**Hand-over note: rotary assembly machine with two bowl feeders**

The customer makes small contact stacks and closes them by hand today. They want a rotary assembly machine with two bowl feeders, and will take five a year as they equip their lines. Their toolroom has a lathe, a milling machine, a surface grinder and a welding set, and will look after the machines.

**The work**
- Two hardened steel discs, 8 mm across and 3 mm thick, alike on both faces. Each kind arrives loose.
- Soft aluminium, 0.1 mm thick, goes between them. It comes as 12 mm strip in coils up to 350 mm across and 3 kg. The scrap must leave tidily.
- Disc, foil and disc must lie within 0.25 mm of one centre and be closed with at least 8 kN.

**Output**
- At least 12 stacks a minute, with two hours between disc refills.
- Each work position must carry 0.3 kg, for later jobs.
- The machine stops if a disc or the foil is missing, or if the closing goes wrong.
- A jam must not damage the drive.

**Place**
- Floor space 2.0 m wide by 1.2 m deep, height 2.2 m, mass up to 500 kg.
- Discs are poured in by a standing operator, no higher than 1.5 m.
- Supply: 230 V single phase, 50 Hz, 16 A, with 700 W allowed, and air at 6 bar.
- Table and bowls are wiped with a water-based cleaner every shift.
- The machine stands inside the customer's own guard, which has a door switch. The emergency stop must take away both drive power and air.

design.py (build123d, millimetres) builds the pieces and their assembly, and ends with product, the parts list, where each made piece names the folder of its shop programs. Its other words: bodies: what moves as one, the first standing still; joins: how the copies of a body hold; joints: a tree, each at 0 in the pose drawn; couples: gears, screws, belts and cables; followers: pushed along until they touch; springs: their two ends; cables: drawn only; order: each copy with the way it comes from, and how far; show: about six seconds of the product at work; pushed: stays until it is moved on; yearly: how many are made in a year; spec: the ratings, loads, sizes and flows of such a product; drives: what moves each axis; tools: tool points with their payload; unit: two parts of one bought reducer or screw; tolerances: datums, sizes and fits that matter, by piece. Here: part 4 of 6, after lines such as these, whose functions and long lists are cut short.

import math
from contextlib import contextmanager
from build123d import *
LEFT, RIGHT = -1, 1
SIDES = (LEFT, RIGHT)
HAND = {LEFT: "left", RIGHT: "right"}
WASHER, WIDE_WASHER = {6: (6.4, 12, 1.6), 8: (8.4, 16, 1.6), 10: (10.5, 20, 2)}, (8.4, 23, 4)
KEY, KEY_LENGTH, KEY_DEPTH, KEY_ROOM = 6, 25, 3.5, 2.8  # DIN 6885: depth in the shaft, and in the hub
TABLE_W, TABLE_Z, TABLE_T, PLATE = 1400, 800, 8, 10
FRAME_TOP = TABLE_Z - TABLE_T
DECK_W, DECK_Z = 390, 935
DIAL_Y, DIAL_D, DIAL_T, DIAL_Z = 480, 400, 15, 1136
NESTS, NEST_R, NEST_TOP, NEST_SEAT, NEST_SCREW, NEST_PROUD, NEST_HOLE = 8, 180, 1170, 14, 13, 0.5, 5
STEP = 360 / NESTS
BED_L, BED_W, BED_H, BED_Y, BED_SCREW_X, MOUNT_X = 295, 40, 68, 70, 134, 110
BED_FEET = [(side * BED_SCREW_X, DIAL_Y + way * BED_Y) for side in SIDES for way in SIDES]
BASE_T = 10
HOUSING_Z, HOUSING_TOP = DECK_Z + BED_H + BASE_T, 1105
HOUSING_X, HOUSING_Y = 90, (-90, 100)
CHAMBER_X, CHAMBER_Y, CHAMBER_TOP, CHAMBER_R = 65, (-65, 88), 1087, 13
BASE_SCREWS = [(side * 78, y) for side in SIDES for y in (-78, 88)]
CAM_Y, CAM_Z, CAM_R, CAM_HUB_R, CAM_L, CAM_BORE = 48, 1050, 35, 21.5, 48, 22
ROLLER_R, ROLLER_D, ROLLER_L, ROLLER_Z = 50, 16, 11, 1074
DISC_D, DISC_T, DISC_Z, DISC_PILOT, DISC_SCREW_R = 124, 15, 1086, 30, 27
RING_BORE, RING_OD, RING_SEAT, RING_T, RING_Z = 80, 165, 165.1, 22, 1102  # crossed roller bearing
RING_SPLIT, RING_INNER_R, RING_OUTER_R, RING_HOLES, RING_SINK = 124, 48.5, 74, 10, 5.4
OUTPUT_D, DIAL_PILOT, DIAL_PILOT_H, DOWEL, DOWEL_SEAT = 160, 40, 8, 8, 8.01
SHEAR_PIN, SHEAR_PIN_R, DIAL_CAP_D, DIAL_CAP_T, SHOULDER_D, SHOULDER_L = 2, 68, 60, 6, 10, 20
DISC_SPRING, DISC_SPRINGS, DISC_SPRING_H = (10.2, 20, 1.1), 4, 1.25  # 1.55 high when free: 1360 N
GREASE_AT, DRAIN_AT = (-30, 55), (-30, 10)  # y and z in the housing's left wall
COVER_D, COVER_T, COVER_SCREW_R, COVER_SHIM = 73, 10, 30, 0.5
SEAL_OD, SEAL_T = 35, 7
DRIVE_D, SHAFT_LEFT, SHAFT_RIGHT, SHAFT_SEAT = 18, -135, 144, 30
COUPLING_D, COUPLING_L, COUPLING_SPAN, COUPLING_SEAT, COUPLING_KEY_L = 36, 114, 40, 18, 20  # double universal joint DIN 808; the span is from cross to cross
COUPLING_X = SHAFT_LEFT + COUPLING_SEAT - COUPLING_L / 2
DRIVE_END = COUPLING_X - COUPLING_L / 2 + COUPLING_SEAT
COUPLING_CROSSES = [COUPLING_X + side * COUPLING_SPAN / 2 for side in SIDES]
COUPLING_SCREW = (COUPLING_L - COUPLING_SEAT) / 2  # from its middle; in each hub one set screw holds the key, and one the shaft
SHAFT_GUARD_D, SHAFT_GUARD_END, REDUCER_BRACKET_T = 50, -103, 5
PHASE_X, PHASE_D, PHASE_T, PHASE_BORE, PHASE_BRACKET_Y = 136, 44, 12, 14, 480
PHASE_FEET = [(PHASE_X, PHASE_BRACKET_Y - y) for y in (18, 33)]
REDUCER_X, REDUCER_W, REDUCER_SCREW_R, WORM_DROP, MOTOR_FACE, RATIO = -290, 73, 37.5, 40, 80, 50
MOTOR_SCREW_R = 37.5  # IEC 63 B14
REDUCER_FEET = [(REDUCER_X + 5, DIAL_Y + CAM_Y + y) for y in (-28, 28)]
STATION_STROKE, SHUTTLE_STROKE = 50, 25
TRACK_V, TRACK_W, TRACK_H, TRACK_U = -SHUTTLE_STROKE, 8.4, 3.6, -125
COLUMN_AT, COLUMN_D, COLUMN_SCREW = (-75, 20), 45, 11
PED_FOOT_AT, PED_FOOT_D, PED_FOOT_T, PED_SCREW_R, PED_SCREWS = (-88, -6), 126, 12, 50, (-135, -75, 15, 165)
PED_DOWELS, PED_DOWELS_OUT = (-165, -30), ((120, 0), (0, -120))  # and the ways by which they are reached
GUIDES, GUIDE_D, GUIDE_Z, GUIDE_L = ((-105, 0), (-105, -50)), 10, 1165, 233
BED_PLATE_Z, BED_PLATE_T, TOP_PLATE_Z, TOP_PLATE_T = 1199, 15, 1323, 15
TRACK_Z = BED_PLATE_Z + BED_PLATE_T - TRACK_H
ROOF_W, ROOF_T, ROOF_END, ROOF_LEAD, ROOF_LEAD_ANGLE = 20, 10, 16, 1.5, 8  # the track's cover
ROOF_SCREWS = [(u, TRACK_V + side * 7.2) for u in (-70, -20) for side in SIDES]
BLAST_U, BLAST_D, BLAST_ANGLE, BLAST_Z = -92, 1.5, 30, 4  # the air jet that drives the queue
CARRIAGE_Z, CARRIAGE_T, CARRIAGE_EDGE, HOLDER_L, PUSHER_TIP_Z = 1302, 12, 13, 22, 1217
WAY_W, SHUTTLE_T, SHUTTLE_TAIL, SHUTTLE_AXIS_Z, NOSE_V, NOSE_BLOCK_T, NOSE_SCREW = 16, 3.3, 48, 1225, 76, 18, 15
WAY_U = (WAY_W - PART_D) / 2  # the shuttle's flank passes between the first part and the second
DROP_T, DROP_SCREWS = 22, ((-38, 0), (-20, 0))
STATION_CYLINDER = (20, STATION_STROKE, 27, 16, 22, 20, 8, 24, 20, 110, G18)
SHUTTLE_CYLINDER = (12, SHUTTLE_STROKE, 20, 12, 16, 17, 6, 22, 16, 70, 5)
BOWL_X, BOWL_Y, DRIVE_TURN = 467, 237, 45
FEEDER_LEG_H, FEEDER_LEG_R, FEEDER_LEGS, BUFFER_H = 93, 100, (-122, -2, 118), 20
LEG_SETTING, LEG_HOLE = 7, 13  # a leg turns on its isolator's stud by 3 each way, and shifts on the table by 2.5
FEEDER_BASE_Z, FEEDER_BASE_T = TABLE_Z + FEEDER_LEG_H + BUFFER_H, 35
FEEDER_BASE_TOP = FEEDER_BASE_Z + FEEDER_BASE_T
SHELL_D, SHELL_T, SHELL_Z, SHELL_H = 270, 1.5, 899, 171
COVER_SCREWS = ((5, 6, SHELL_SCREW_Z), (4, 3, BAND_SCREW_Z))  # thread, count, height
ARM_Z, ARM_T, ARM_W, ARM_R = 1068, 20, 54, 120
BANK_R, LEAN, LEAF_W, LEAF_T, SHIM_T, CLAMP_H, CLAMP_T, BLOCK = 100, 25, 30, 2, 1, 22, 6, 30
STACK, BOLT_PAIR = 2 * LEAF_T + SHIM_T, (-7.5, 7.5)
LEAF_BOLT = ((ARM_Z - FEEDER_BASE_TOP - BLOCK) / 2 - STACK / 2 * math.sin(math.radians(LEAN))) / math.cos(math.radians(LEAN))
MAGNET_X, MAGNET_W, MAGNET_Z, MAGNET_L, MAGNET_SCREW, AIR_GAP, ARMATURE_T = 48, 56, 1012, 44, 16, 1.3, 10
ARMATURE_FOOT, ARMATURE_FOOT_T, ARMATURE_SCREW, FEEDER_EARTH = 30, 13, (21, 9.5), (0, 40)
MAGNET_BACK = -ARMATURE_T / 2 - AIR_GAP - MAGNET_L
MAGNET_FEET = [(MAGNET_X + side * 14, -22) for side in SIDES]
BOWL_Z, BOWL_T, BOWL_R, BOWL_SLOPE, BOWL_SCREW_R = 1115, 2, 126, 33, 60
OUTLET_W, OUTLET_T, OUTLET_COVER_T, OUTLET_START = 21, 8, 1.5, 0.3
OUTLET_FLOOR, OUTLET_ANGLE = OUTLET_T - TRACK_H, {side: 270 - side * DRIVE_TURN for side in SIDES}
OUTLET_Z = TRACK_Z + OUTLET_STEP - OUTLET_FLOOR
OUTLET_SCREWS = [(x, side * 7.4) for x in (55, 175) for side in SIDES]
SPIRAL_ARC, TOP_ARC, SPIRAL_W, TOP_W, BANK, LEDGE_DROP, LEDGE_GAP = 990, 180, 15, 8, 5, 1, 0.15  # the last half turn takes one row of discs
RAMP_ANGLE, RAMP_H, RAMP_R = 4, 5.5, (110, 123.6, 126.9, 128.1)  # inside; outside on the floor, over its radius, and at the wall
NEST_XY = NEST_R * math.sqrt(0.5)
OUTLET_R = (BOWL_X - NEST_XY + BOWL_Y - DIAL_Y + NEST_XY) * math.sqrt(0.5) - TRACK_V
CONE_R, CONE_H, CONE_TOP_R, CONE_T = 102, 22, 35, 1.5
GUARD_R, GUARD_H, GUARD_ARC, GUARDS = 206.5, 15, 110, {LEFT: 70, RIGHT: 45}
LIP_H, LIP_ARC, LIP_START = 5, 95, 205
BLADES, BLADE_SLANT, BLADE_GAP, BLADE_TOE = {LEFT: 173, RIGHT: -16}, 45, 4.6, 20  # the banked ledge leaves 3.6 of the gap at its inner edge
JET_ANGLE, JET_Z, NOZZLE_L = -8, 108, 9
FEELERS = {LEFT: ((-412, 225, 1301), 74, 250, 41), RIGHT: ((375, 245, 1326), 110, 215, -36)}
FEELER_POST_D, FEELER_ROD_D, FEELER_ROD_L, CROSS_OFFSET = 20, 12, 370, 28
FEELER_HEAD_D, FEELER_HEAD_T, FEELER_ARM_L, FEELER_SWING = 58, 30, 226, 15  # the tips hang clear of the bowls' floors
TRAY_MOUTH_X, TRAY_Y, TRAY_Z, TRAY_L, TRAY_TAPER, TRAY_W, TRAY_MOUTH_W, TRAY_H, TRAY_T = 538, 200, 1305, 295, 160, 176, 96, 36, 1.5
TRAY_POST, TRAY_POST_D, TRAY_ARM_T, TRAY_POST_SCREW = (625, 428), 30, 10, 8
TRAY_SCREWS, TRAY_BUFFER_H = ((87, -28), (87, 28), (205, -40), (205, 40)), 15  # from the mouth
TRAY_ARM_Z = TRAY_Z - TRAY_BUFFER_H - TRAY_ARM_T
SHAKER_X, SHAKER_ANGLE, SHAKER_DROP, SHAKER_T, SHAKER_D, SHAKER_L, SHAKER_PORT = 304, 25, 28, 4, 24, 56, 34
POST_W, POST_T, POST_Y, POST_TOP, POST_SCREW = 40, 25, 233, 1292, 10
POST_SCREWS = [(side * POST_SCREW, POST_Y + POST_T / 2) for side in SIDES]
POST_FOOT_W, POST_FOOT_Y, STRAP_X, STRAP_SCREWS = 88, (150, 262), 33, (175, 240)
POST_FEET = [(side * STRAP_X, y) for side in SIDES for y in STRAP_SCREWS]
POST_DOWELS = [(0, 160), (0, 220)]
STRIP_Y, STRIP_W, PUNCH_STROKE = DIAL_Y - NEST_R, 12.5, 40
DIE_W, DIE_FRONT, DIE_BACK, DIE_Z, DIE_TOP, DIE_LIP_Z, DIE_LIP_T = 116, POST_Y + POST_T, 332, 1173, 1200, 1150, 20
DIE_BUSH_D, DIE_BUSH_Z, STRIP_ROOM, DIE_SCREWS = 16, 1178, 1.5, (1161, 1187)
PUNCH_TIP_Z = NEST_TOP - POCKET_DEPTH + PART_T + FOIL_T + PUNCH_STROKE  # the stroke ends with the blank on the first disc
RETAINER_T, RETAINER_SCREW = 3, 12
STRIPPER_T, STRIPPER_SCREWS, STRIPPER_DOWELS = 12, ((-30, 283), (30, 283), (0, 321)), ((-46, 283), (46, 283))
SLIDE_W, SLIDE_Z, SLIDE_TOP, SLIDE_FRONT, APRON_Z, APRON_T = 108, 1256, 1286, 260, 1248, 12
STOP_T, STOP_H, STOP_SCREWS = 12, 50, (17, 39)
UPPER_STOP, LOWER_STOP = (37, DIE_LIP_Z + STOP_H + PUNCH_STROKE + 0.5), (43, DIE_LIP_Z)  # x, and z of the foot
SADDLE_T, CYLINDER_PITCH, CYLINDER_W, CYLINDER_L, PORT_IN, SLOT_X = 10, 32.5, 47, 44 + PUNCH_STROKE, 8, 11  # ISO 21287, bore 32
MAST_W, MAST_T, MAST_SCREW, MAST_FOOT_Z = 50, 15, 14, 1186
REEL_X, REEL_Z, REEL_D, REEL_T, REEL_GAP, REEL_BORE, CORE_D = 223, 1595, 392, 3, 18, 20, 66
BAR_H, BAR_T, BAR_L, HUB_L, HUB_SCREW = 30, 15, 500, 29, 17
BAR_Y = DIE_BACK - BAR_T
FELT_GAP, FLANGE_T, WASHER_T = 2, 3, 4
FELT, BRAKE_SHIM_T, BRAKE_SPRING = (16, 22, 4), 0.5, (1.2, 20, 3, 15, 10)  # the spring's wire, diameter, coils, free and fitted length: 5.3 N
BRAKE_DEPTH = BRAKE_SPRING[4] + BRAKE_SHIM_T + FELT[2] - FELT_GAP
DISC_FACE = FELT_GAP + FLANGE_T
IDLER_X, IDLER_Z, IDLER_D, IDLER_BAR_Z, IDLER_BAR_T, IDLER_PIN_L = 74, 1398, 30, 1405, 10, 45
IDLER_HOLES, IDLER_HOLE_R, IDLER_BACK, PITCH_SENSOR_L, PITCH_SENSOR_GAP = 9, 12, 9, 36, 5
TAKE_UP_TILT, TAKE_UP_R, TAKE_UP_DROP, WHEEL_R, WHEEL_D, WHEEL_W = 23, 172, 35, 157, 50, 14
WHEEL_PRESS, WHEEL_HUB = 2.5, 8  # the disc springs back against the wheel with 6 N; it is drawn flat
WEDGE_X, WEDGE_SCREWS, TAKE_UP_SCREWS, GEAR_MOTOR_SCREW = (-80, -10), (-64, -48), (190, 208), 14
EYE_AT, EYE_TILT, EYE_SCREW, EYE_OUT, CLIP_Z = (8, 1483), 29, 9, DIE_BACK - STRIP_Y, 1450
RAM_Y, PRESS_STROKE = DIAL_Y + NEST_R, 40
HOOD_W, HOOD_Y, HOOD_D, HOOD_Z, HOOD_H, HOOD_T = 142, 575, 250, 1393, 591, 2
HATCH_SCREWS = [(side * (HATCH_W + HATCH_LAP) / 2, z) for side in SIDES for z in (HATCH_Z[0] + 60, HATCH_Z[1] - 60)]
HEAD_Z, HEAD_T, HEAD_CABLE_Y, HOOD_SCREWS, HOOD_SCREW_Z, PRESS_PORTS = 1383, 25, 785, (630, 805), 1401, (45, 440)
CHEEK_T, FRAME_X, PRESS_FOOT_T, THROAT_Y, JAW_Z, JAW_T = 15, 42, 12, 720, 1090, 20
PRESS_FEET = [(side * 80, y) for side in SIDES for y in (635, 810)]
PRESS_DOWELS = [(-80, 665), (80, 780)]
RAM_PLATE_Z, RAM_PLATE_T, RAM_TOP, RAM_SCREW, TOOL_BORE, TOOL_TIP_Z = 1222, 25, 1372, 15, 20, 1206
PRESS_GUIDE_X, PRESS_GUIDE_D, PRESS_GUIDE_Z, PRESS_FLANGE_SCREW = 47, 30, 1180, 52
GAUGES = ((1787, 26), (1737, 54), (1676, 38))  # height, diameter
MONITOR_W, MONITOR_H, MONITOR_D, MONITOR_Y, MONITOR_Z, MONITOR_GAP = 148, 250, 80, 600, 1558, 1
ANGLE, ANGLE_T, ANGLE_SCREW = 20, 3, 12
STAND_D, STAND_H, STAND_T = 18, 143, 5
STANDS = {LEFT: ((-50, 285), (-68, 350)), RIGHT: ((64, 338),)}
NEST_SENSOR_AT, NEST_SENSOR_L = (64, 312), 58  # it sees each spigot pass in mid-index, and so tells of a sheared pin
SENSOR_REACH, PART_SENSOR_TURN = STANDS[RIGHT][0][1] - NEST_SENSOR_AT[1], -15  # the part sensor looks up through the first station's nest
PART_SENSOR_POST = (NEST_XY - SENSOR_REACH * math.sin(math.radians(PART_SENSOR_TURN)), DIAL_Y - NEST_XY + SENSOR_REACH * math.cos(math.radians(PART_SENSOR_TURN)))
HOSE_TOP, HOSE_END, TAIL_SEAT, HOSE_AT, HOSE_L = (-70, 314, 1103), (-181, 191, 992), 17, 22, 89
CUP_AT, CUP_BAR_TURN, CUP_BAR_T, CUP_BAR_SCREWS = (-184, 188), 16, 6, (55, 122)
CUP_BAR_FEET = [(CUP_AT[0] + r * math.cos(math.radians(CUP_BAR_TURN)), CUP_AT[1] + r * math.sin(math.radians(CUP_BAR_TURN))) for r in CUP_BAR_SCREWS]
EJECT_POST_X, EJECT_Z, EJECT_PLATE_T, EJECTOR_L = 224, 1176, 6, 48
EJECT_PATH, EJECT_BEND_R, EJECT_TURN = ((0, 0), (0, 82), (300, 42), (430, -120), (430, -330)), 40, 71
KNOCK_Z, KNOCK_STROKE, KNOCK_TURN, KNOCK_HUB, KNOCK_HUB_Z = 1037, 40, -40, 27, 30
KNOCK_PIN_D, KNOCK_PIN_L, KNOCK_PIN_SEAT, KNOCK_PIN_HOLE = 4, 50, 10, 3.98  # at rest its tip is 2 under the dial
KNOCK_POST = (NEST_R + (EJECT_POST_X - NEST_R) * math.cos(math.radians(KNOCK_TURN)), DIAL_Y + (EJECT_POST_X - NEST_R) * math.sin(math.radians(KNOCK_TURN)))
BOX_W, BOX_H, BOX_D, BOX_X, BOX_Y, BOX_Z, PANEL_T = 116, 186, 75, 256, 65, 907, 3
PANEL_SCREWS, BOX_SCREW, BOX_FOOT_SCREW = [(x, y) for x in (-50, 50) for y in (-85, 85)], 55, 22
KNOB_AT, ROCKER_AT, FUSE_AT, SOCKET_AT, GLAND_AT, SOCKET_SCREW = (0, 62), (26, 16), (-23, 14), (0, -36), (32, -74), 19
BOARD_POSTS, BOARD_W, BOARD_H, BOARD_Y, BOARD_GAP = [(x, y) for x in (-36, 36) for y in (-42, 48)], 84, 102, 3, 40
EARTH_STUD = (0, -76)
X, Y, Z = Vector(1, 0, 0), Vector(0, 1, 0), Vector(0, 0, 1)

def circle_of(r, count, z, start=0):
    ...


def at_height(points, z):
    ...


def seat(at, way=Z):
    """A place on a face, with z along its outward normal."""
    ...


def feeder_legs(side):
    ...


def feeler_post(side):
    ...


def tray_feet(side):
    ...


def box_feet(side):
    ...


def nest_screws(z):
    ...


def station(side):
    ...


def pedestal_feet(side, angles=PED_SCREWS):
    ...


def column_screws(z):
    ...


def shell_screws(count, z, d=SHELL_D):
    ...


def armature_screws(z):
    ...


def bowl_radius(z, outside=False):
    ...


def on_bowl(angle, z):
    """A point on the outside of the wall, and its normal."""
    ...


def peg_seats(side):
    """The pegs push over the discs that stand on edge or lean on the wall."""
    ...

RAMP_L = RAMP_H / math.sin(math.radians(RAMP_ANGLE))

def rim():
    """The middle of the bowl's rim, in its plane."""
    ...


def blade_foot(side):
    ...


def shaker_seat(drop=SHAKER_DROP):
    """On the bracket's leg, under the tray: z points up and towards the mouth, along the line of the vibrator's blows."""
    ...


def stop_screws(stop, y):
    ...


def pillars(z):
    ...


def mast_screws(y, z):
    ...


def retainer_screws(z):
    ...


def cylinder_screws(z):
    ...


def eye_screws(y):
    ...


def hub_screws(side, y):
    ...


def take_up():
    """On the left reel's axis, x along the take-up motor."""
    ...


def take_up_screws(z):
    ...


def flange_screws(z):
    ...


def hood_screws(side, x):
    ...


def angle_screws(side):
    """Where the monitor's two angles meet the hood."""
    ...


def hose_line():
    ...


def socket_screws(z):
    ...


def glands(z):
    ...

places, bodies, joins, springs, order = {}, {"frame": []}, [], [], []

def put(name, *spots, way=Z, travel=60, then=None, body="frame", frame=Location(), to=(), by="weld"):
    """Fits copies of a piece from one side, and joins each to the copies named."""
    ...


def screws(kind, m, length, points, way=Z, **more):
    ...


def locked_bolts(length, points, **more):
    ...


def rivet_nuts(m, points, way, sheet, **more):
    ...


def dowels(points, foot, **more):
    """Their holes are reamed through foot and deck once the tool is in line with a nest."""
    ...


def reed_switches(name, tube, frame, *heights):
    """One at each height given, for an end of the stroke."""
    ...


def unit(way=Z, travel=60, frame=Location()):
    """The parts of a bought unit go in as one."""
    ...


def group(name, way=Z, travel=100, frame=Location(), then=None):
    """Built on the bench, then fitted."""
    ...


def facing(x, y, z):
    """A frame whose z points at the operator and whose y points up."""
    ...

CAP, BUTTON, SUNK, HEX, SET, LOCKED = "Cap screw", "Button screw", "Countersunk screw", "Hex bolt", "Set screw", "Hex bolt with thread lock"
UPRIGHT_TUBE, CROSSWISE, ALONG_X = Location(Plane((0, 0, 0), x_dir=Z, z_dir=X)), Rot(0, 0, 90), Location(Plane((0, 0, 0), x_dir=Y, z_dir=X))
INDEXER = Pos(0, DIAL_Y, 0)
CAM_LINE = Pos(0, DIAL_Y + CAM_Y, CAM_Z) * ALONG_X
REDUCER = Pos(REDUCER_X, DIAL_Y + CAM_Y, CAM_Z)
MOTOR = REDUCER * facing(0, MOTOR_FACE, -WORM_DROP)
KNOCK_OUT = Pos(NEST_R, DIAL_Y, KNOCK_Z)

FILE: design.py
def lay_indexer():
    put("Bed beam", *[Pos(0, DIAL_Y + side * BED_Y, DECK_Z) for side in SIDES])
    screws(CAP, 8, 70, at_height(BED_FEET, DECK_Z + BED_H - 8.5))
    here, turning, on_shaft = dict(frame=INDEXER), dict(frame=INDEXER, body="dial"), dict(frame=CAM_LINE, body="cam")
    with group("indexer"):
        put("Indexer housing", Pos(0, 0, HOUSING_Z), **here)
        with unit():
            put("Crossed roller outer ring", Pos(0, 0, RING_Z), **here)
            put("Crossed roller inner ring", Pos(0, 0, RING_Z), **turning)
        screws(CAP, 5, 25, circle_of(RING_OUTER_R, RING_HOLES, RING_Z + RING_T - RING_SINK), **here)
        plate = put("Output plate", Pos(0, 0, DIAL_Z), **turning)
        screws(CAP, 5, 20, circle_of(RING_INNER_R, RING_HOLES // 2, DIAL_Z - 5.5), **turning)
        put("Dowel", Pos(-DISC_SCREW_R, 0, DISC_Z + DISC_T - 10), way=-Z, travel=12, to=plate, by="press", **turning)
        with group("turret", -Z):
            put("Roller disc", Pos(0, 0, DISC_Z), **turning)
            put("Cam roller", *[Pos(p) for p in circle_of(ROLLER_R, NESTS, ROLLER_Z, STEP / 2)], way=-Z, travel=18, **turning)  # with thread lock
        screws(CAP, 6, 16, circle_of(DISC_SCREW_R, 4, DISC_Z + 6.5, 45), -Z, **turning)
        put("Barrel cam", way=-Y, travel=80, **on_shaft)
        with group("cam shaft", -X, 280):
            put("Cam shaft", **on_shaft)
            put("Key", Pos(0, CAM_BORE / 2 - KEY_DEPTH, 0), way=Y, travel=8, **on_shaft)
        put("Cam spacer", Pos(0, 0, CAM_L / 2), travel=120, **on_shaft)
        for side in SIDES:
            end = Pos(0, DIAL_Y + CAM_Y, CAM_Z) * Location(Plane((0, 0, 0), x_dir=Y, z_dir=X * side))
            with unit(X * side, 80):
                put("Taper bearing cone", Pos(0, 0, CHAMBER_X), frame=end, body="cam")
                put("Taper bearing cup", Pos(0, 0, CHAMBER_X), frame=end)
            put("Cover shim", Pos(0, 0, HOUSING_X), frame=end, travel=65)
            on_shim = dict(frame=end * Pos(0, 0, HOUSING_X + COVER_SHIM))
            cover = put("Bearing cover", travel=65, **on_shim)
            put("Shaft seal", Pos(0, 0, COVER_T - SEAL_T), to=cover, by="press", **on_shim)
            screws(CAP, 5, 12, circle_of(COVER_SCREW_R, 4, COVER_T - 5.5, 45), **on_shim)
        put("Indexer base", Pos(0, 0, HOUSING_Z - BASE_T), way=-Z, **here)  # on flange sealant, as the covers are; the box takes 0.4 l of fluid grease
        screws(CAP, 8, 100, at_height(BASE_SCREWS, HOUSING_TOP), **here)
        for name, (y, z) in (("Grease nipple", GREASE_AT), ("Drain plug", DRAIN_AT)):
            put(name, seat((-HOUSING_X, y, HOUSING_Z + z), -X), way=-X, travel=14, **here)
    screws(CAP, 8, 20, [(side * MOUNT_X, way * BED_Y, HOUSING_Z) for side in SIDES for way in SIDES], **here)
    put("Phase cam", Pos(0, 0, PHASE_X), travel=16, **on_shaft)
    screws(SET, 5, 8, [(-PHASE_BORE / 2 - 8 + 0.01, 0, PHASE_X)], -X, **on_shaft)
    with group("phase switch"):
        put("Phase bracket", Pos(PHASE_X, PHASE_BRACKET_Y, DECK_Z))
        put("Phase switch", seat((PHASE_X, DIAL_Y + CAM_Y - PHASE_D / 2 - 1.5, CAM_Z), Y), way=-Y)
        put("Sensor nut", seat((PHASE_X, PHASE_BRACKET_Y, CAM_Z), Y), way=Y, travel=30)
        put("Sensor nut", seat((PHASE_X, PHASE_BRACKET_Y - 3, CAM_Z), -Y), way=-Y, travel=30)
    screws(CAP, 5, 12, at_height(PHASE_FEET, DECK_Z + 3))
    key_y, lengthwise = DRIVE_D / 2 - KEY_DEPTH, Location(Plane((0, 0, 0), x_dir=Z, z_dir=Y))
    put("Coupling key", Pos(0, key_y, SHAFT_LEFT + COUPLING_KEY_L / 2) * lengthwise, way=Y, travel=8, **on_shaft)
    with unit(-X, 35):
        put("Coupling hub", *[Pos(0, 0, COUPLING_X) * Rot(0, turn, 0) for turn in (0, 180)], **on_shaft)
        put("Coupling cross", *[Pos(0, 0, x) for x in COUPLING_CROSSES], **on_shaft)
        put("Coupling", Pos(0, 0, COUPLING_X), **on_shaft)
    with group("gear motor", -X, 135):
        with unit():
            put("Reducer housing", REDUCER)
            put("Reducer cap", REDUCER * facing(0, -55, -WORM_DROP))
            put("Worm wheel", Pos(0, 0, REDUCER_X), **on_shaft)
            put("Worm", MOTOR, body="motor rotor")
        with unit(Y):
            put("Motor stator", MOTOR)
            put("Motor cowl", MOTOR)
            put("Motor rotor", MOTOR, body="motor rotor")
        for at in circle_of(MOTOR_SCREW_R, 4, 8, 45):
            screws(HEX, 5, 16, [at], then=X * math.copysign(40, at[0]), travel=16.5, frame=MOTOR)
        with group("reducer bracket", X):
            bracket = put("Reducer bracket", Pos(REDUCER_X + REDUCER_W / 2, DIAL_Y + CAM_Y, TABLE_Z))
            put("Shaft guard", frame=CAM_LINE, to=bracket)  # TIG fillet weld
        flange_face = [Vector(REDUCER_W / 2 + REDUCER_BRACKET_T, y, z) for y, z, _ in circle_of(REDUCER_SCREW_R, 4, 0, 45)]
        put("Washer", *[seat(p, X) for p in flange_face], way=X, travel=20, frame=REDUCER)
        screws(CAP, 6, 16, [p + X * WASHER[6][2] for p in flange_face], X, frame=REDUCER)
    locked_bolts(16, at_height(REDUCER_FEET, TABLE_Z + REDUCER_BRACKET_T))
    with group("drive shaft", -X, 200):  # greased; as it goes in, a long M6 screw through the guard holds the coupling's free hub up
        put("Drive shaft", **on_shaft)
        put("Coupling key", Pos(0, key_y, DRIVE_END - COUPLING_KEY_L / 2) * lengthwise, way=Y, travel=8, **on_shaft)
        put("Key", Pos(0, key_y, REDUCER_X), way=Y, travel=8, **on_shaft)
    for side in SIDES:
        for way, tip in ((Y, key_y + KEY), (X * side, (DRIVE_D - 0.02) / 2)):
            screws(SET, 6, 8, [way * (tip + 8) + Z * (COUPLING_X + side * COUPLING_SCREW)], way, travel=18, **on_shaft)  # with medium thread lock


def lay_stands():
    top = DECK_Z + STAND_H
    feet = [*STANDS[LEFT], *STANDS[RIGHT], PART_SENSOR_POST]
    put("Stand post", *[Pos(*p, DECK_Z) for p in feet])
    put("Ejector post", Pos(EJECT_POST_X, DIAL_Y, DECK_Z))
    screws(CAP, 8, 25, at_height(feet, DECK_Z - PLATE), -Z, travel=250)
    put("Knock-out post", Pos(*KNOCK_POST, DECK_Z))
    screws(CAP, 8, 25, at_height([(EJECT_POST_X, DIAL_Y), KNOCK_POST], DECK_Z - PLATE), -Z, then=X * 40)
    with group("knock-out", Z, 150):
        put("Ejector plate", KNOCK_OUT * Rot(0, 0, KNOCK_TURN) * Pos(-NEST_R, 0, 0))
        with unit(-Z, 60):
            tube = put("Knock-out cylinder", KNOCK_OUT)
            put("Knock-out piston", KNOCK_OUT, body="knock-out")
        reed_switches("Knock-out", tube, KNOCK_OUT * Rot(0, 0, -90), -70)
        put("Knock-out nut", Pos(0, 0, KNOCK_HUB_Z - 3), travel=14, frame=KNOCK_OUT, body="knock-out")
        hub = put("Knock-out hub", Pos(0, 0, KNOCK_HUB_Z), travel=10, frame=KNOCK_OUT, body="knock-out")
        put("Knock-out pin", Pos(0, 0, KNOCK_HUB_Z + KNOCK_HUB - KNOCK_PIN_SEAT), travel=12, frame=KNOCK_OUT, body="knock-out", to=hub, by="press")
    screws(CAP, 6, 16, [(*KNOCK_POST, KNOCK_Z + EJECT_PLATE_T)])
    with group("dust cup"):
        put("Cup bar", Pos(*CUP_AT, DECK_Z) * Rot(0, 0, CUP_BAR_TURN))
        put("Dust cup", Pos(*CUP_AT, DECK_Z + CUP_BAR_T))
        screws(CAP, 5, 10, [(*CUP_AT, DECK_Z + CUP_BAR_T + 5)])
    screws(BUTTON, 6, 12, at_height(CUP_BAR_FEET, DECK_Z + CUP_BAR_T))
    with group("extractor"):
        put("Extractor plate", Pos(0, 0, top))
        put("Suction nozzle", Pos(*HOSE_TOP[:2], top + STAND_T), travel=10)
        tail = put("Hose tail", Pos(0, 0, TAIL_SEAT), frame=hose_line(), travel=7)
        hose = put("Suction hose", Pos(0, 0, HOSE_AT), frame=hose_line(), travel=20, to=tail, by="press")
        for z in (HOSE_AT + 10, HOSE_AT + HOSE_L - 7):
            put("Hose clip", Pos(0, 0, z), frame=hose_line(), travel=HOSE_L, to=hose, by="clamp")
        put("Venturi", Pos(0, 0, HOSE_AT + HOSE_L), frame=hose_line(), travel=16, to=hose, by="press")
    put("Sensor plate", Pos(*STANDS[RIGHT][0], top), Pos(*PART_SENSOR_POST, top) * Rot(0, 0, PART_SENSOR_TURN))
    screws(CAP, 6, 16, at_height(feet, top + STAND_T))
    for name, at in (("Nest sensor", NEST_SENSOR_AT), ("Part sensor", (NEST_XY, DIAL_Y - NEST_XY))):
        put(name, Pos(*at, DIAL_Z - 3), travel=75)
        put("Large sensor nut", Pos(*at, top + STAND_T))


def lay_dial():
    turning, top = dict(frame=INDEXER, body="dial"), DIAL_Z + DIAL_T
    with group("dial", Z, 16, then=-Y * 300):
        dial = put("Dial", Pos(0, 0, DIAL_Z), **turning)
        put("Nest", *[Rot(0, 0, STEP * k) * Pos(NEST_R, 0, top) for k in range(NESTS)], travel=20, **turning)
        screws(CAP, 4, 16, nest_screws(top + 6), **turning)
    put("Shear pin", Pos(SHEAR_PIN_R, 0, top), travel=22, to=dial, by="press", **turning)
    put("Dial cap", Pos(0, 0, top), travel=10, **turning)
    for k in range(DISC_SPRINGS):
        put("Disc spring", Pos(0, 0, top + DIAL_CAP_T + (k + k % 2) * DISC_SPRING_H) * Rot(180 * (k % 2), 0, 0), travel=10, **turning)
    put("Spring seat washer", Pos(0, 0, top + DIAL_CAP_T + DISC_SPRINGS * DISC_SPRING_H), travel=10, **turning)
    put("Shoulder screw", Pos(0, 0, DIAL_Z + DIAL_PILOT_H), travel=35, **turning)  # with thread lock
    put("Ejector plate", Pos(0, DIAL_Y, EJECT_Z))
    screws(CAP, 6, 16, [(EJECT_POST_X, DIAL_Y, EJECT_Z + EJECT_PLATE_T)])
    put("Ejector", Pos(NEST_R, DIAL_Y, EJECT_Z + EJECT_PLATE_T), travel=12)
    put("Delivery tube", Pos(NEST_R, DIAL_Y, EJECT_Z + EJECT_PLATE_T + EJECTOR_L - 14) * Rot(0, 0, EJECT_TURN), travel=16)
    screws(SET, 4, 5, [(NEST_R + 13, DIAL_Y, EJECT_Z + EJECT_PLATE_T + EJECTOR_L - 7)], X)


def lay_press():
    moving, head_top = dict(frame=Pos(0, RAM_Y, RAM_PLATE_Z), body="ram"), HEAD_Z + HEAD_T
    with group("press", Z, 300):
        foot = put("Press foot", Pos(0, 0, DECK_Z))
        cheeks = put("Press cheek", Pos(FRAME_X, 0, 0) * ALONG_X, Pos(-FRAME_X - CHEEK_T, 0, 0) * ALONG_X, to=foot)  # MAG fillet welds
        put("Anvil plate", Pos(0, RAM_Y, JAW_Z), to=cheeks)
        head = put("Press head", Pos(0, 0, HEAD_Z), to=cheeks)
        put("Press guide", *[Pos(side * PRESS_GUIDE_X, RAM_Y, HEAD_Z) for side in SIDES], way=-Z, travel=26, to=head, by="press")
        with unit():
            put("Press cylinder", Pos(0, RAM_Y, head_top))
            put("Press piston", Pos(0, RAM_Y, head_top), body="ram")
        screws(CAP, 10, 35, flange_screws(head_top + 20))
        put("Air elbow", *[seat((0, RAM_Y + 57, head_top + z), Y) * Rot(0, 0, 90) for z in PRESS_PORTS], way=Y, travel=8)
        put("Ram", Pos(0, 0, RAM_PLATE_T), way=-Z, travel=27, **moving)  # with thread lock
        with group("ram plate", -Z, 68):
            plate = put("Ram plate", **moving)
            put("Ram bush", *[Pos(side * PRESS_GUIDE_X, 0, 0) for side in SIDES], travel=27, to=plate, by="press", **moving)
        for side in SIDES:
            screws(CAP, 6, 20, [(side * RAM_SCREW, -side * RAM_SCREW, RAM_PLATE_T + 10)], then=-Y * 60 * side, **moving)
        put("Press tool", way=-Z, travel=27, **moving)
        screws(SET, 6, 16, [(0, -TOOL_BORE / 2 - 16 + 0.01, 9)], -Y, **moving)
        with group("anvil", Z, 22):
            put("Anvil", Pos(0, RAM_Y, JAW_Z + JAW_T))
            put("Anvil nut", Pos(0, RAM_Y, JAW_Z + JAW_T), way=-Z, travel=30)
    screws(CAP, 10, 25, at_height(PRESS_FEET, DECK_Z + PRESS_FOOT_T))
    dowels(PRESS_DOWELS, foot)
    with group("hood", Z, 520):
        front = put("Hood front")
        back = put("Hood back", way=Y, to=front)  # TIG butt welds, ground flush
        put("Hood lid", Pos(0, HOOD_Y + HOOD_D / 2, HOOD_Z + HOOD_H - HOOD_T), to=front + back)
        rivet_nuts(4, [(x, HOOD_Y + HOOD_D, z) for x, z in HATCH_SCREWS], Y, back)
        for side in SIDES:
            rivet_nuts(4, angle_screws(side), X * side, front)
        for (z, d), name in zip(GAUGES, ("Oil glass", "Force gauge", "Air gauge")):
            with unit(-Y, 12):
                case = put(name, facing(0, HOOD_Y, z))
                put(f"{name} face", facing(0, HOOD_Y - d / 4, z), to=case, by="glue")  # it comes fixed in its case
        put("Gauge nut", *[seat((0, HOOD_Y + HOOD_T, z), Y) for z, _ in GAUGES], way=Y, travel=10)
    put("Hatch", facing(0, HOOD_Y + HOOD_D + HOOD_T, 0), way=Y)
    screws(BUTTON, 4, 10, [(x, HOOD_Y + HOOD_D + HOOD_T, z) for x, z in HATCH_SCREWS], Y)
    for side in SIDES:
        screws(BUTTON, 5, 10, hood_screws(side, HOOD_W / 2), X * side)
        face = facing(side * (HOOD_W / 2 + MONITOR_GAP + MONITOR_W / 2), MONITOR_Y, MONITOR_Z)
        with group(f"{HAND[side]} monitor", X * side):
            with unit():
                for name in ("Press monitor", "Monitor keypad", "Monitor display"):
                    put(name, face)
            for z, way in ((MONITOR_Z, -Z), (MONITOR_Z + MONITOR_H, Z)):
                corner = Location(Plane((side * HOOD_W / 2, MONITOR_Y + MONITOR_D / 4, z), x_dir=X * side, z_dir=way))
                put("Monitor angle", frame=corner)
                screws(BUTTON, 4, 10, [(ANGLE_SCREW, 0, ANGLE_T)], frame=corner)
        screws(BUTTON, 4, 12, [(x + side * ANGLE_T, y, z) for x, y, z in angle_screws(side)], X * side)


def handed(side, z, t):
    """The right station's plates are the left one's, turned over."""
    return Pos(0, 0, z) if side == LEFT else Pos(0, 0, z + t) * Rot(180, 0, 0)


def station_cylinder(side):
    return Pos(station(side).position) * Pos(0, 0, TOP_PLATE_Z + TOP_PLATE_T) * Rot(0, 180, 0)


def shuttle_cylinder(side):
    return station(side) * Location(Plane((WAY_U, -side * NOSE_V, SHUTTLE_AXIS_Z), x_dir=-X * side, z_dir=Y * side))


def cylinder_ports(size):
    _, _, cap_d, cap, *_, length, _ = size
    return [(0, cap_d / 2, z) for z in (-cap / 2, cap / 2 - length)]


def lay_pedestal(side):
    here, column = dict(frame=station(side)), Pos(COLUMN_AT[0], -side * COLUMN_AT[1], DECK_Z + PED_FOOT_T)
    with group(f"{HAND[side]} pedestal", Z, 5, then=X * side * 150):
        foot = put("Pedestal foot", handed(side, DECK_Z, PED_FOOT_T), **here)
        stem = put("Pedestal", column, to=foot, **here)  # MAG fillet welds
        put("Pedestal rib", column * Rot(0, 0, side * STEP) * Pos(COLUMN_D / 2, 0, 0), to=foot + stem, **here)
    feet = at_height(pedestal_feet(side), DECK_Z + PED_FOOT_T)
    screws(CAP, 8, 20, feet[:2], then=(side * 120, -40, 0))
    screws(CAP, 8, 20, feet[2:])

def lay_station(side):
    here, hand = dict(frame=station(side)), HAND[side]
    lifting, sliding = dict(here, body=f"{hand} carriage"), dict(here, body=f"{hand} shuttle")
    own = lambda points, z: [(p[0], -side * p[1], z) for p in points]
    rear, plate_top, top = Y * -side, BED_PLATE_Z + BED_PLATE_T, TOP_PLATE_Z + TOP_PLATE_T
    with group(f"{hand} escapement"):
        plate = put(f"{hand.title()} track plate", Pos(0, 0, BED_PLATE_Z), **here)
        put("Guide bush", *[Pos(p) for p in own(GUIDES, BED_PLATE_Z)], travel=18, to=plate, by="press", **here)
        put("Drop sleeve", Pos(0, 0, BED_PLATE_Z), way=-Z, travel=12, **here)
        put("Drop guide", Pos(0, 0, BED_PLATE_Z - DROP_T), way=-Z, **here)
        screws(CAP, 5, 25, own(DROP_SCREWS, plate_top), **here)
        put(f"{hand.title()} shuttle", Pos(WAY_U, -side * TRACK_V, TRACK_Z + 0.05), **sliding)
        put("Track cover", Pos(0, -side * TRACK_V, plate_top), **here)
        screws(CAP, 3, 16, own(ROOF_SCREWS, plate_top + ROOF_T), **here)
        put("Jet elbow", Pos(BLAST_U, -side * TRACK_V, plate_top + ROOF_T) * Rot(0, 0, -90), travel=8, **here)
        barrel = shuttle_cylinder(side)
        with group(f"{hand} shuttle drive", rear, 20, station(side)):
            put("Nose block", Pos(WAY_U, -side * (NOSE_V - NOSE_BLOCK_T / 2), plate_top), **here)
            with unit(rear, 66, station(side)):
                tube = put("Shuttle cylinder", barrel)
                put("Shuttle piston", barrel * Pos(0, 0, SHUTTLE_STROKE), body=sliding["body"])
            put("Shuttle nut", seat((WAY_U, -side * (TRACK_V + SHUTTLE_TAIL), SHUTTLE_AXIS_Z), rear), way=-rear, travel=16, **sliding)
        screws(CAP, 5, 35, own([(WAY_U + way * NOSE_SCREW, NOSE_V - NOSE_BLOCK_T / 2) for way in SIDES], 2 * SHUTTLE_AXIS_Z - plate_top), **here)
        reed_switches("Shuttle", tube, barrel * Rot(0, 0, 90 + side * 90), -22, -48)
        put("Small air elbow", *[seat(p, Y) * Rot(0, 0, side * 90) for p in cylinder_ports(SHUTTLE_CYLINDER)], way=Y, travel=8, frame=barrel)
    put("Station spacer", Pos(own([COLUMN_AT], plate_top)[0]), **here)
    with group(f"{hand} carriage", Z, 175):
        put("Carriage", handed(side, CARRIAGE_Z, CARRIAGE_T), **lifting)
        put("Guide rod", *[Pos(p) for p in own(GUIDES, GUIDE_Z)], travel=155, **lifting)
        screws(SET, 5, 8, own([(u - GUIDE_D / 2 - 8, v) for u, v in GUIDES], CARRIAGE_Z + CARRIAGE_T / 2), -X, **lifting)
        with group(f"{hand} top plate"):
            plate = put("Top plate", handed(side, TOP_PLATE_Z, TOP_PLATE_T), **here)
            put("Guide bush", *[Pos(p) for p in own(GUIDES, TOP_PLATE_Z)], travel=18, to=plate, by="press", **here)
        barrel = station_cylinder(side)
        with unit(Z, 46):
            tube = put("Station cylinder", barrel)
            put("Station piston", barrel, body=lifting["body"])
        reed_switches("Station", tube, barrel * Rot(0, 0, 90 - side * 20), -34, -76)
        put("Air elbow", *[seat(p, Y) * Rot(0, 0, -side * 90) for p in cylinder_ports(STATION_CYLINDER)], way=Y, travel=8, frame=barrel)
        put("Pusher holder", Pos(0, 0, CARRIAGE_Z - HOLDER_L), way=-Z, travel=10, **lifting)
        put("Pusher", Pos(0, 0, PUSHER_TIP_Z), way=-Z, travel=14, **lifting)
    screws(CAP, 8, 150, own(column_screws(0), top), **here)
    for spot, out in zip(pedestal_feet(side, PED_DOWELS), PED_DOWELS_OUT):
        dowels([spot], [f"Pedestal foot-{SIDES.index(side) + 1}"], then=(side * out[0], out[1], 0))


def reel(side):
    return facing(side * REEL_X, BAR_Y, REEL_Z)


def punch_ports():
    return [(0, STRIP_Y - CYLINDER_W / 2, POST_TOP + SADDLE_T + z) for z in (PORT_IN, CYLINDER_L - PORT_IN)]


def lay_strip_punch():
    moving, seat_z, back = dict(body="punch"), POST_TOP + SADDLE_T, DIE_BACK + MAST_T
    with group("reel post", -Y):
        foot = put("Post foot", Pos(0, 0, DECK_Z))
        put("Reel post")
        screws(SUNK, 8, 25, at_height(POST_SCREWS, DECK_Z + 0.14), -Z)
    put("Foot strap", *[Pos(side * STRAP_X, 0, DECK_Z + PLATE) for side in SIDES])
    screws(CAP, 8, 30, at_height(POST_FEET, DECK_Z + 2 * PLATE))
    with group("die set", Z, 150):
        die = put("Die block")
        put("Die bush", Pos(0, STRIP_Y, DIE_BUSH_Z), travel=32, to=die, by="press")
        put("Die pillar", *[Pos(p) for p in pillars(0)], travel=28, to=die, by="press")
        with group("stripper", Z, 95):
            stripper = put("Stripper", Pos(0, 0, DIE_TOP))
            put("Punch guide", Pos(0, STRIP_Y, DIE_TOP), travel=14, to=stripper, by="press")
        screws(CAP, 4, 16, at_height(STRIPPER_SCREWS, DIE_TOP + STRIPPER_T - 4.5))
        put("Small dowel", *[Pos(*p, DIE_TOP - 9) for p in STRIPPER_DOWELS], travel=24, to=die, by="press")
        put("Stop block", *[facing(side * LOWER_STOP[0], DIE_FRONT, LOWER_STOP[1]) for side in SIDES], way=-Y)
        screws(CAP, 6, 20, stop_screws(LOWER_STOP, DIE_FRONT - STOP_T), -Y)
        with group("punch slide"):
            slide = put("Punch slide", **moving)
            put("Pillar bush", *[Pos(p) for p in pillars(SLIDE_Z)], travel=38, to=slide, by="press", **moving)
            put("Strip punch", Pos(0, STRIP_Y, PUNCH_TIP_Z), way=-Z, travel=14, **moving)
            put("Punch retainer", Pos(0, 0, SLIDE_Z - RETAINER_T), way=-Z, **moving)
            screws(SUNK, 3, 10, retainer_screws(SLIDE_Z - RETAINER_T + 0.14), -Z, **moving)
            put("Stop block", *[facing(side * UPPER_STOP[0], SLIDE_FRONT, UPPER_STOP[1]) for side in SIDES], way=-Y, **moving)
            screws(CAP, 6, 20, stop_screws(UPPER_STOP, SLIDE_FRONT - STOP_T), -Y, **moving)
    screws(CAP, 8, 25, [(0, POST_Y + 8.5, z) for z in DIE_SCREWS], -Y)
    with group("punch cylinder", Z, 40):
        put("Cylinder saddle", Pos(0, 0, POST_TOP))
        with unit():
            body = put("Punch cylinder", Pos(0, 0, seat_z))
            put("Punch piston", Pos(0, STRIP_Y, seat_z), **moving)
        put("Rod nut", Pos(0, STRIP_Y, SLIDE_TOP), way=-Z, travel=18, **moving)
        screws(CAP, 5, 90, cylinder_screws(seat_z + CYLINDER_L))
        put("Air elbow", *[seat(p, -Y) * Rot(0, 0, -90) for p in punch_ports()], way=-Y, travel=8)
        put("Punch reed switch", facing(-SLOT_X, STRIP_Y - CYLINDER_W / 2, seat_z + CYLINDER_L - 25), way=-Y, travel=8, to=body, by="clamp")
    screws(CAP, 6, 20, at_height(POST_SCREWS, seat_z))
    dowels(POST_DOWELS, foot)
    put("Mast")
    screws(CAP, 6, 25, mast_screws(back, MAST_FOOT_Z), Y)
    screws(CAP, 4, 20, mast_screws(back, POST_TOP + SADDLE_T / 2), Y)
    put("Idler bar", Pos(0, back, IDLER_BAR_Z), way=Y)
    screws(BUTTON, 5, 16, mast_screws(back + IDLER_BAR_T, IDLER_BAR_Z), Y)
    for side in SIDES:
        axle, rolling = dict(frame=facing(side * IDLER_X, back, IDLER_Z)), f"{HAND[side]} idler"
        put("Idler pin", **axle)
        screws(BUTTON, 6, 20, [(0, 0, -IDLER_BAR_T)], -Z, **axle)
        with group(rolling, -Y, 30):
            roller = put("Idler", Pos(0, 0, IDLER_PIN_L), body=rolling, **axle)
            with unit(-Y, 16):
                put("Idler bearing outer ring", Pos(0, 0, IDLER_PIN_L), body=rolling, to=roller, by="press", **axle)
                put("Idler bearing inner ring", Pos(0, 0, IDLER_PIN_L), **axle)
        screws(BUTTON, 5, 8, [(0, 0, IDLER_PIN_L + 7)], **axle)
        if side == LEFT:
            put("Pitch sensor", Pos(0, IDLER_HOLE_R, IDLER_PIN_L - IDLER_BACK - PITCH_SENSOR_GAP), way=-Z, travel=45, **axle)
            put("Small sensor nut", Pos(0, IDLER_HOLE_R, 0), travel=32, then=Y * 30, **axle)
    put("Cable saddle", Pos(0, back, CLIP_Z), way=Y)
    screws(BUTTON, 4, 25, mast_screws(back + 9, CLIP_Z), Y)
    eye = Pos(EYE_AT[0], DIE_BACK, EYE_AT[1]) * Rot(0, EYE_TILT, 0)
    put("Sensor holder", eye, way=-Y)
    screws(CAP, 4, 20, eye_screws(back), Y)
    put("Strip sensor", seat((0, -EYE_OUT, 0), X), way=X, travel=70, frame=eye)
    put("Large sensor nut", seat((15, -EYE_OUT, 0), X), way=X, travel=40, frame=eye)


def lay_reels():
    with group("crossbar", -Y):
        put("Crossbar")
        put("Motor wedge")
        screws(CAP, 5, 35, [(x, BAR_Y + BAR_T / 2, REEL_Z - BAR_H / 2) for x in WEDGE_SCREWS], -Z)
        for side in SIDES:
            here, body, rear = dict(frame=reel(side)), f"{HAND[side]} reel", -BAR_T - HUB_L
            with group(f"{HAND[side]} hub", Y):
                put("Reel hub", Pos(0, 0, rear), **here)
                for z, way in ((rear, Y), (-BAR_T - 6.5, -Y)):
                    with unit(way, 10):
                        put("Reel bearing outer ring", Pos(0, 0, z), **here)
                        put("Reel bearing inner ring", Pos(0, 0, z), body=body, **here)
            screws(CAP, 5, 20, hub_screws(side, BAR_Y + 5.5), -Y)
            spring = put("Brake spring", Pos(0, 0, -BRAKE_DEPTH), travel=16, **here)
            ends = [["frame", list((reel(side) * Pos(0, 0, z - BRAKE_DEPTH)).position)] for z in (0, BRAKE_SPRING[4])]
            springs.append({"copy": spring[0], "from": ends[0], "to": ends[1]})
            with group(f"{HAND[side]} brake pad", -Y, 10):
                shim = put("Brake shim", Pos(0, 0, BRAKE_SPRING[4] - BRAKE_DEPTH), **here)
                put("Drag felt", Pos(0, 0, FELT_GAP - FELT[2]), to=shim, by="glue", **here)
            put("Reel spindle", travel=65, body=body, **here)
            put("Spindle collar", Pos(0, 0, rear - 5), way=-Z, travel=20, body=body, **here)
            put("Spindle nut", seat((0, 0, rear - 5), -Z), way=-Z, travel=15, body=body, **here)
    screws(CAP, 6, 20, mast_screws(BAR_Y + 6.5, REEL_Z), -Y)
    here, motor = dict(frame=take_up()), take_up() * Location(Plane((TAKE_UP_R, 0, 0), x_dir=-Y, z_dir=-X))
    put("Take-up bracket", **here)
    screws(CAP, 4, 10, take_up_screws(3 - TAKE_UP_DROP), **here)
    with unit(X, 26, take_up()):
        put("Take-up motor", motor)
        put("Take-up end cap", motor)
        put("Take-up terminal", *[motor * Pos(0, side * 10, -118) for side in SIDES])
        put("Take-up shaft", motor, body="take-up wheel")
    screws(CAP, 3, 8, [(0, side * GEAR_MOTOR_SCREW, 3) for side in SIDES], frame=motor)
    wheel = dict(frame=motor * Pos(0, 0, TAKE_UP_R - WHEEL_R - WHEEL_W / 2), body="take-up wheel")
    put("Friction wheel", travel=24, **wheel)
    screws(SET, 4, 5, [(2.5 + 5, 0, WHEEL_W + WHEEL_HUB / 2)], X, **wheel)
    for side in SIDES:
        z = DISC_FACE
        for name, t in (("Reel disc", REEL_T), ("Reel core", REEL_GAP), ("Reel disc", REEL_T), ("Reel washer", WASHER_T), ("Reel knob", 0)):
            put(name, Pos(0, 0, z), travel=50, frame=reel(side), body=f"{HAND[side]} reel")
            z += t


def feeder(side):
    return Pos(side * BOWL_X, BOWL_Y) * Rot(0, 0, DRIVE_TURN)


def outlet(side):
    """On the bowl's axis, x along the outlet; the track leaves on the side of y = side * OUTLET_R."""
    return Pos(side * BOWL_X, BOWL_Y) * Rot(0, 0, 90 + side * DRIVE_TURN)


def lay_feeder(side):
    """Its screws go in with medium thread lock."""
    hand = HAND[side]
    here, body = dict(frame=feeder(side)), f"{hand} bowl"
    shaking = dict(here, body=body)
    banks = [feeder(side) * Rot(0, 0, 90 * k) * Pos(BANK_R, 0, (FEEDER_BASE_TOP + ARM_Z) / 2) * Rot(0, 0, 90 + side * 90) * Rot(LEAN, 0, 0) for k in range(4)]
    ends = [(Location(), "frame"), (Rot(180, 0, 0), body)]
    on_seat = Pos(0, -STACK / 2, -LEAF_BOLT) * Rot(-LEAN, 0, 0) * Pos(0, 0, -BLOCK / 2)
    with group(f"{hand} drive"):
        base = put("Feeder base", Pos(0, 0, FEEDER_BASE_Z), **here)
        put("Spring block", *[bank * on_seat for bank in banks], to=base)  # MAG fillet welds, as on the cross arm
        put("Feeder gland", seat((0, 0, FEEDER_BASE_Z), -Z), way=-Z, travel=12, **here)
        earth = dict(frame=feeder(side) * Pos(*FEEDER_EARTH, FEEDER_BASE_TOP), travel=12)
        put("Base stud", to=base, **earth)  # a discharge weld, on a spot ground bare
        put("Toothed washer", Pos(0, 0, 0.8), **earth)
        put("Earth lock nut", Pos(0, 0, 1.3), **earth)
        for turn in (0, 180):
            magnet = dict(frame=feeder(side) * Rot(0, 0, turn))
            put("Magnet bracket", Pos(MAGNET_X, MAGNET_BACK, FEEDER_BASE_TOP), **magnet)
            screws(LOCKED, 8, 16, at_height(MAGNET_FEET, FEEDER_BASE_TOP + 5), **magnet)
            with unit():
                for name in ("Magnet core", "Magnet coil"):
                    put(name, Pos(MAGNET_X, MAGNET_BACK, MAGNET_Z), **magnet)
                put("Armature", Pos(MAGNET_X, 0, MAGNET_Z), body=body, **magnet)
            screws(CAP, 6, 12, [(MAGNET_X + way * MAGNET_SCREW, MAGNET_BACK - 5, MAGNET_Z) for way in SIDES], -Y, **magnet)
        with group(f"{hand} cross arm"):
            arm = put("Cross arm", Pos(0, 0, ARM_Z), **shaking)
            put("Spring block", *[bank * ends[1][0] * on_seat for bank in banks], way=-Z, body=body, to=arm)
        screws(CAP, 6, 25, [(way * (MAGNET_X + x), y, z) for way in SIDES for x, y, z in armature_screws(ARM_Z + ARM_T - 6.5)], **shaking)
        for bank in banks:
            with group(f"{hand} spring bank {banks.index(bank) + 1}", -X * side, 45, bank):
                for y in (-STACK / 2, STACK / 2 - LEAF_T):
                    leaf = put("Leaf spring", seat((0, y, 0), Y), way=Y, travel=10, frame=bank)
                    tips = [list((bank * Pos(0, y + LEAF_T / 2, way * LEAF_BOLT)).position) for way in SIDES]
                    springs.append({"copy": leaf[0], "from": ["frame", tips[0]], "to": [body, tips[1]]})
                    if y < 0:
                        for end, owner in ends:
                            put("Leaf shim", end * seat((0, -SHIM_T / 2, -LEAF_BOLT), Y), way=Y, travel=10, frame=bank, body=owner)
            for end, owner in ends:
                put("Leaf clamp", seat((0, STACK / 2, -LEAF_BOLT), Y), way=Y, travel=10, frame=bank * end, body=owner)
                screws(CAP, 6, 25, [(x, STACK / 2 + CLAMP_T, -LEAF_BOLT) for x in BOLT_PAIR], Y, frame=bank * end, body=owner)
        put("Isolator", *[Pos(*p, TABLE_Z + FEEDER_LEG_H) for p in feeder_legs(side)], way=-Z, travel=22)
        put("Leg nut", *[Pos(*p, TABLE_Z + FEEDER_LEG_H - LEG_SETTING) for p in feeder_legs(side)], way=-Z, travel=22)
        put("Feeder leg", *[Pos(*p, TABLE_Z) for p in feeder_legs(side)], way=-Z, travel=22)
        put("Feeder cover", Pos(0, 0, SHELL_Z), travel=195, **here)
        put("Cover band", Pos(0, 0, SHELL_Z + SHELL_H), travel=40, **here)
        for m, count, z in COVER_SCREWS:
            for at, way in shell_screws(count, z):
                screws(BUTTON, m, 10, [at], way, **here)
    put("Wide washer", *[Pos(*p, FRAME_TOP - WIDE_WASHER[2]) for p in feeder_legs(side)], way=-Z, travel=10)
    screws(CAP, 8, 25, at_height(feeder_legs(side), FRAME_TOP - WIDE_WASHER[2]), -Z)  # tightened once the outlet is in line with the track
    put("Bowl foot", Pos(0, 0, ARM_Z + ARM_T), **shaking)
    upright, leaving = dict(frame=Pos(side * BOWL_X, BOWL_Y, BOWL_Z), body=body), dict(frame=outlet(side), body=body)
    with group(body):
        shell = put(f"{hand.title()} bowl", **upright)
        start = lambda before: Rot(0, 0, OUTLET_ANGLE[side] + side * before)
        on_floor = Rot(0, 0, 90 + side * 90) * Pos(0, 0, BOWL_T + RAMP_H + 0.02) * Rot(RAMP_ANGLE, 0, 0) * Pos(0, -RAMP_L, -BOWL_T)
        put(f"{hand.title()} ramp", start(SPIRAL_ARC) * on_floor, to=shell, **upright)
        put(f"{hand.title()} spiral", start(SPIRAL_ARC), travel=140, to=shell, **upright)  # TIG fillet welds fill the gap at the wall, and are dressed smooth
        put(f"{hand.title()} top ledge", start(TOP_ARC), to=shell, **upright)
        on_rail = dict(leaving, frame=outlet(side) * Pos(OUTLET_START, side * OUTLET_R, OUTLET_Z))
        chute = put("Outlet rail", to=shell, **on_rail)
        cover = put("Outlet cover", handed(side, OUTLET_T, OUTLET_COVER_T), **on_rail)
        screws(BUTTON, 3, 8, at_height(OUTLET_SCREWS, OUTLET_T + OUTLET_COVER_T), **on_rail)
        put("Rim guard", rim() * Rot(0, 0, GUARDS[side]), to=shell, **upright)
        blade = Rot(0, 0, BLADES[side]) * Pos(bowl_radius(blade_foot(side)), 0, 0) * Rot(0, 0, 180 + side * BLADE_SLANT) * facing(0, BOWL_T * (side == LEFT), 0)
        put("Wiper blade" if side == LEFT else "Small wiper blade", blade, to=shell, **upright)
        if side == LEFT:
            put("Rim lip", rim() * Rot(0, 0, LIP_START), to=shell, **upright)
            put("Jet tube", Pos(0, 0, OUTLET_T + OUTLET_COVER_T + 1.5), to=cover, by="solder", **on_rail)  # silver solder
        else:
            _, way = on_bowl(90, OUTLET_Z - BOWL_Z)
            put("Outlet fairing", Location(Plane(Y * OUTLET_W / 2 + Vector(way) * (BOWL_T + 0.05), x_dir=X, z_dir=-Vector(way))), way=way, to=chute, **on_rail)
            at, way = on_bowl(JET_ANGLE, JET_Z)
            put("Small air elbow", seat(at, way) * Rot(0, 0, 180), way=way, travel=8, **upright)
            put("Jet nozzle", seat(Vector(at) - Vector(way) * (BOWL_T + 0.05), -Vector(way)), way=-Vector(way), travel=8, **upright)
        for at, way in peg_seats(side):
            put("Wiper peg", seat(Vector(at) - Vector(way) * (BOWL_T + 0.05), -Vector(way)), way=-Vector(way), travel=8, **upright)
            screws(BUTTON, 4, 8, [at], way, **upright)
    screws(BUTTON, 6, 35, circle_of(BOWL_SCREW_R, 4, BOWL_Z + BOWL_T), **shaking)
    put("Cone spacer", Pos(0, 0, BOWL_T), **upright)
    put("Floor cone", Pos(0, 0, BOWL_T), travel=180, **upright)
    locked_bolts(40, [(0, 0, BOWL_T + CONE_H + CONE_T)], **upright)


def feeler_head(side):
    """z points along the rod, from the clamp to the head; the pendulum hangs along -y."""
    at, heading, _, lean = FEELERS[side]
    return Pos(at) * Rot(0, 0, heading - 90) * Rot(90, 0, 0) * Rot(0, 0, -lean)


def lay_feeler_and_tray(side):
    (_, _, z), heading, reach, lean = FEELERS[side]
    hand, foot, head = HAND[side], feeler_post(side), feeler_head(side)
    put(f"{hand.title()} feeler post", Pos(*foot, TABLE_Z))
    screws(CAP, 8, 20, [(*foot, FRAME_TOP)], -Z)
    clamp = dict(frame=Pos(*foot, z) * Rot(0, 0, heading + side * 90))
    put("Cross clamp", travel=30, **clamp)
    screws(SET, 6, 8, [(-FEELER_POST_D / 2 - 8, 0, 0)], -X, **clamp)
    rod_end = -FEELER_HEAD_T / 2 + 2 - FEELER_ROD_L
    rod = put("Feeler rod", Pos(0, 0, rod_end), way=-Z, travel=FEELER_ROD_L, frame=head)
    put("Cord grip", Pos(0, 0, rod_end), way=-Z, travel=25, frame=head, to=rod, by="press")
    with unit(Z, 18, head):
        put(f"{hand.title()} feeler head", head)
        put("Feeler pendulum", head, body=f"{hand} feeler")
    screws(SET, 4, 5, [(0, FEELER_ROD_D / 2 + 5, -FEELER_HEAD_T / 2 - 7)], Y, frame=head)
    screws(SET, 6, 8, [(CROSS_OFFSET + FEELER_ROD_D / 2 + 8, 0, 0)], X, **clamp)
    stand = Pos(side * TRAY_POST[0], TRAY_POST[1], 0)
    put("Tray post", stand * Pos(0, 0, TABLE_Z))
    screws(CAP, 6, 20, at_height(tray_feet(side), FRAME_TOP), -Z)
    put("Tray arm", stand * (Pos(0, 0, TRAY_ARM_Z) if side == RIGHT else Pos(0, 0, TRAY_ARM_Z + TRAY_ARM_T) * Rot(0, 180, 0)))
    screws(CAP, 6, 20, at_height(tray_feet(side), TRAY_ARM_Z + TRAY_ARM_T))
    here = dict(frame=Pos(side * TRAY_MOUTH_X, TRAY_Y, TRAY_Z) * Rot(0, 0, 90 - side * 90))
    put("Tray buffer", *[Pos(*p, -TRAY_BUFFER_H) for p in TRAY_SCREWS], travel=12, **here)
    with group(f"{hand} tray"):
        put("Vibrator bracket", way=-Z, to=put("Refill tray", **here), **here)  # TIG stitch welds
        on_leg = dict(frame=here["frame"] * shaker_seat())
        put("Tray vibrator", Rot(0, 0, 90 - side * 90), way=-Z, travel=16, **on_leg)
        put("Vibrator nut", Pos(0, 0, SHAKER_T), travel=11, then=Y * 40, **on_leg)
        put("Jet elbow", seat((0, side * SHAKER_D / 2, -SHAKER_PORT), Y * side) * Rot(0, 0, 90 + side * 90), way=Y * side, travel=8, **on_leg)
    screws(BUTTON, 4, 5, at_height(TRAY_SCREWS, TRAY_T), **here)


def controller(side):
    return facing(side * BOX_X, BOX_Y, BOX_Z)


def lay_controller(side):
    here, behind = dict(frame=controller(side)), dict(frame=controller(side), way=-Z)
    put("Controller bracket", Pos(side * BOX_X, 0, TABLE_Z))
    screws(BUTTON, 6, 10, at_height(box_feet(side), TABLE_Z + 4))
    put("Controller box", travel=100, **here)
    screws(BUTTON, 4, 8, [(0, way * BOX_SCREW, 3 - BOX_D) for way in SIDES], **here)
    with group(f"{HAND[side]} controller", -Y):
        panel = put("Controller panel", **here)
        put("Earth stud", seat((*EARTH_STUD, 0), -Z), travel=10, to=panel, **behind)  # a discharge weld, which leaves no mark in front
        put("Earth nut", seat((*EARTH_STUD, -0.8), -Z), travel=12, **behind)
        pot = put("Potentiometer", Pos(KNOB_AT), travel=24, **behind)
        put("Potentiometer nut", Pos(*KNOB_AT, PANEL_T), travel=20, **here)
        with unit(-Y, 20):
            put("Speed knob", Pos(*KNOB_AT, PANEL_T + 1), to=pot, by="press", **here)
            put("Knob cap", Pos(*KNOB_AT, PANEL_T + 20), **here)
        with unit(-Y, 25):
            put("Rocker switch", Pos(*ROCKER_AT, PANEL_T), to=panel, by="snap", **here)
            put("Rocker", Pos(*ROCKER_AT, PANEL_T), **here)
        put("Fuse holder", Pos(*FUSE_AT, PANEL_T), travel=35, **here)
        put("Gland", *[Pos(p) for p in glands(PANEL_T)], travel=12, **here)
        put("Gland nut", *[seat(p, -Z) for p in [(*FUSE_AT, 0), *glands(0)]], travel=32, **behind)
        put("Feeder socket", Pos(*SOCKET_AT, PANEL_T), travel=30, **here)
        screws(BUTTON, 3, 8, socket_screws(PANEL_T + 4), **here)
        put("Board pillar", *[Pos(*p, -BOARD_GAP) for p in BOARD_POSTS], travel=10, **behind)
        screws(BUTTON, 3, 8, at_height(BOARD_POSTS, PANEL_T), **here)
        put("Thyristor board", Pos(0, BOARD_Y, -BOARD_GAP) * Rot(0, 180, 0), travel=10, **behind)  # its trimmer is set on the bench
        screws(BUTTON, 3, 8, at_height(BOARD_POSTS, -BOARD_GAP - 1.6), -Z, **here)
    screws(BUTTON, 4, 10, at_height(PANEL_SCREWS, PANEL_T), **here)
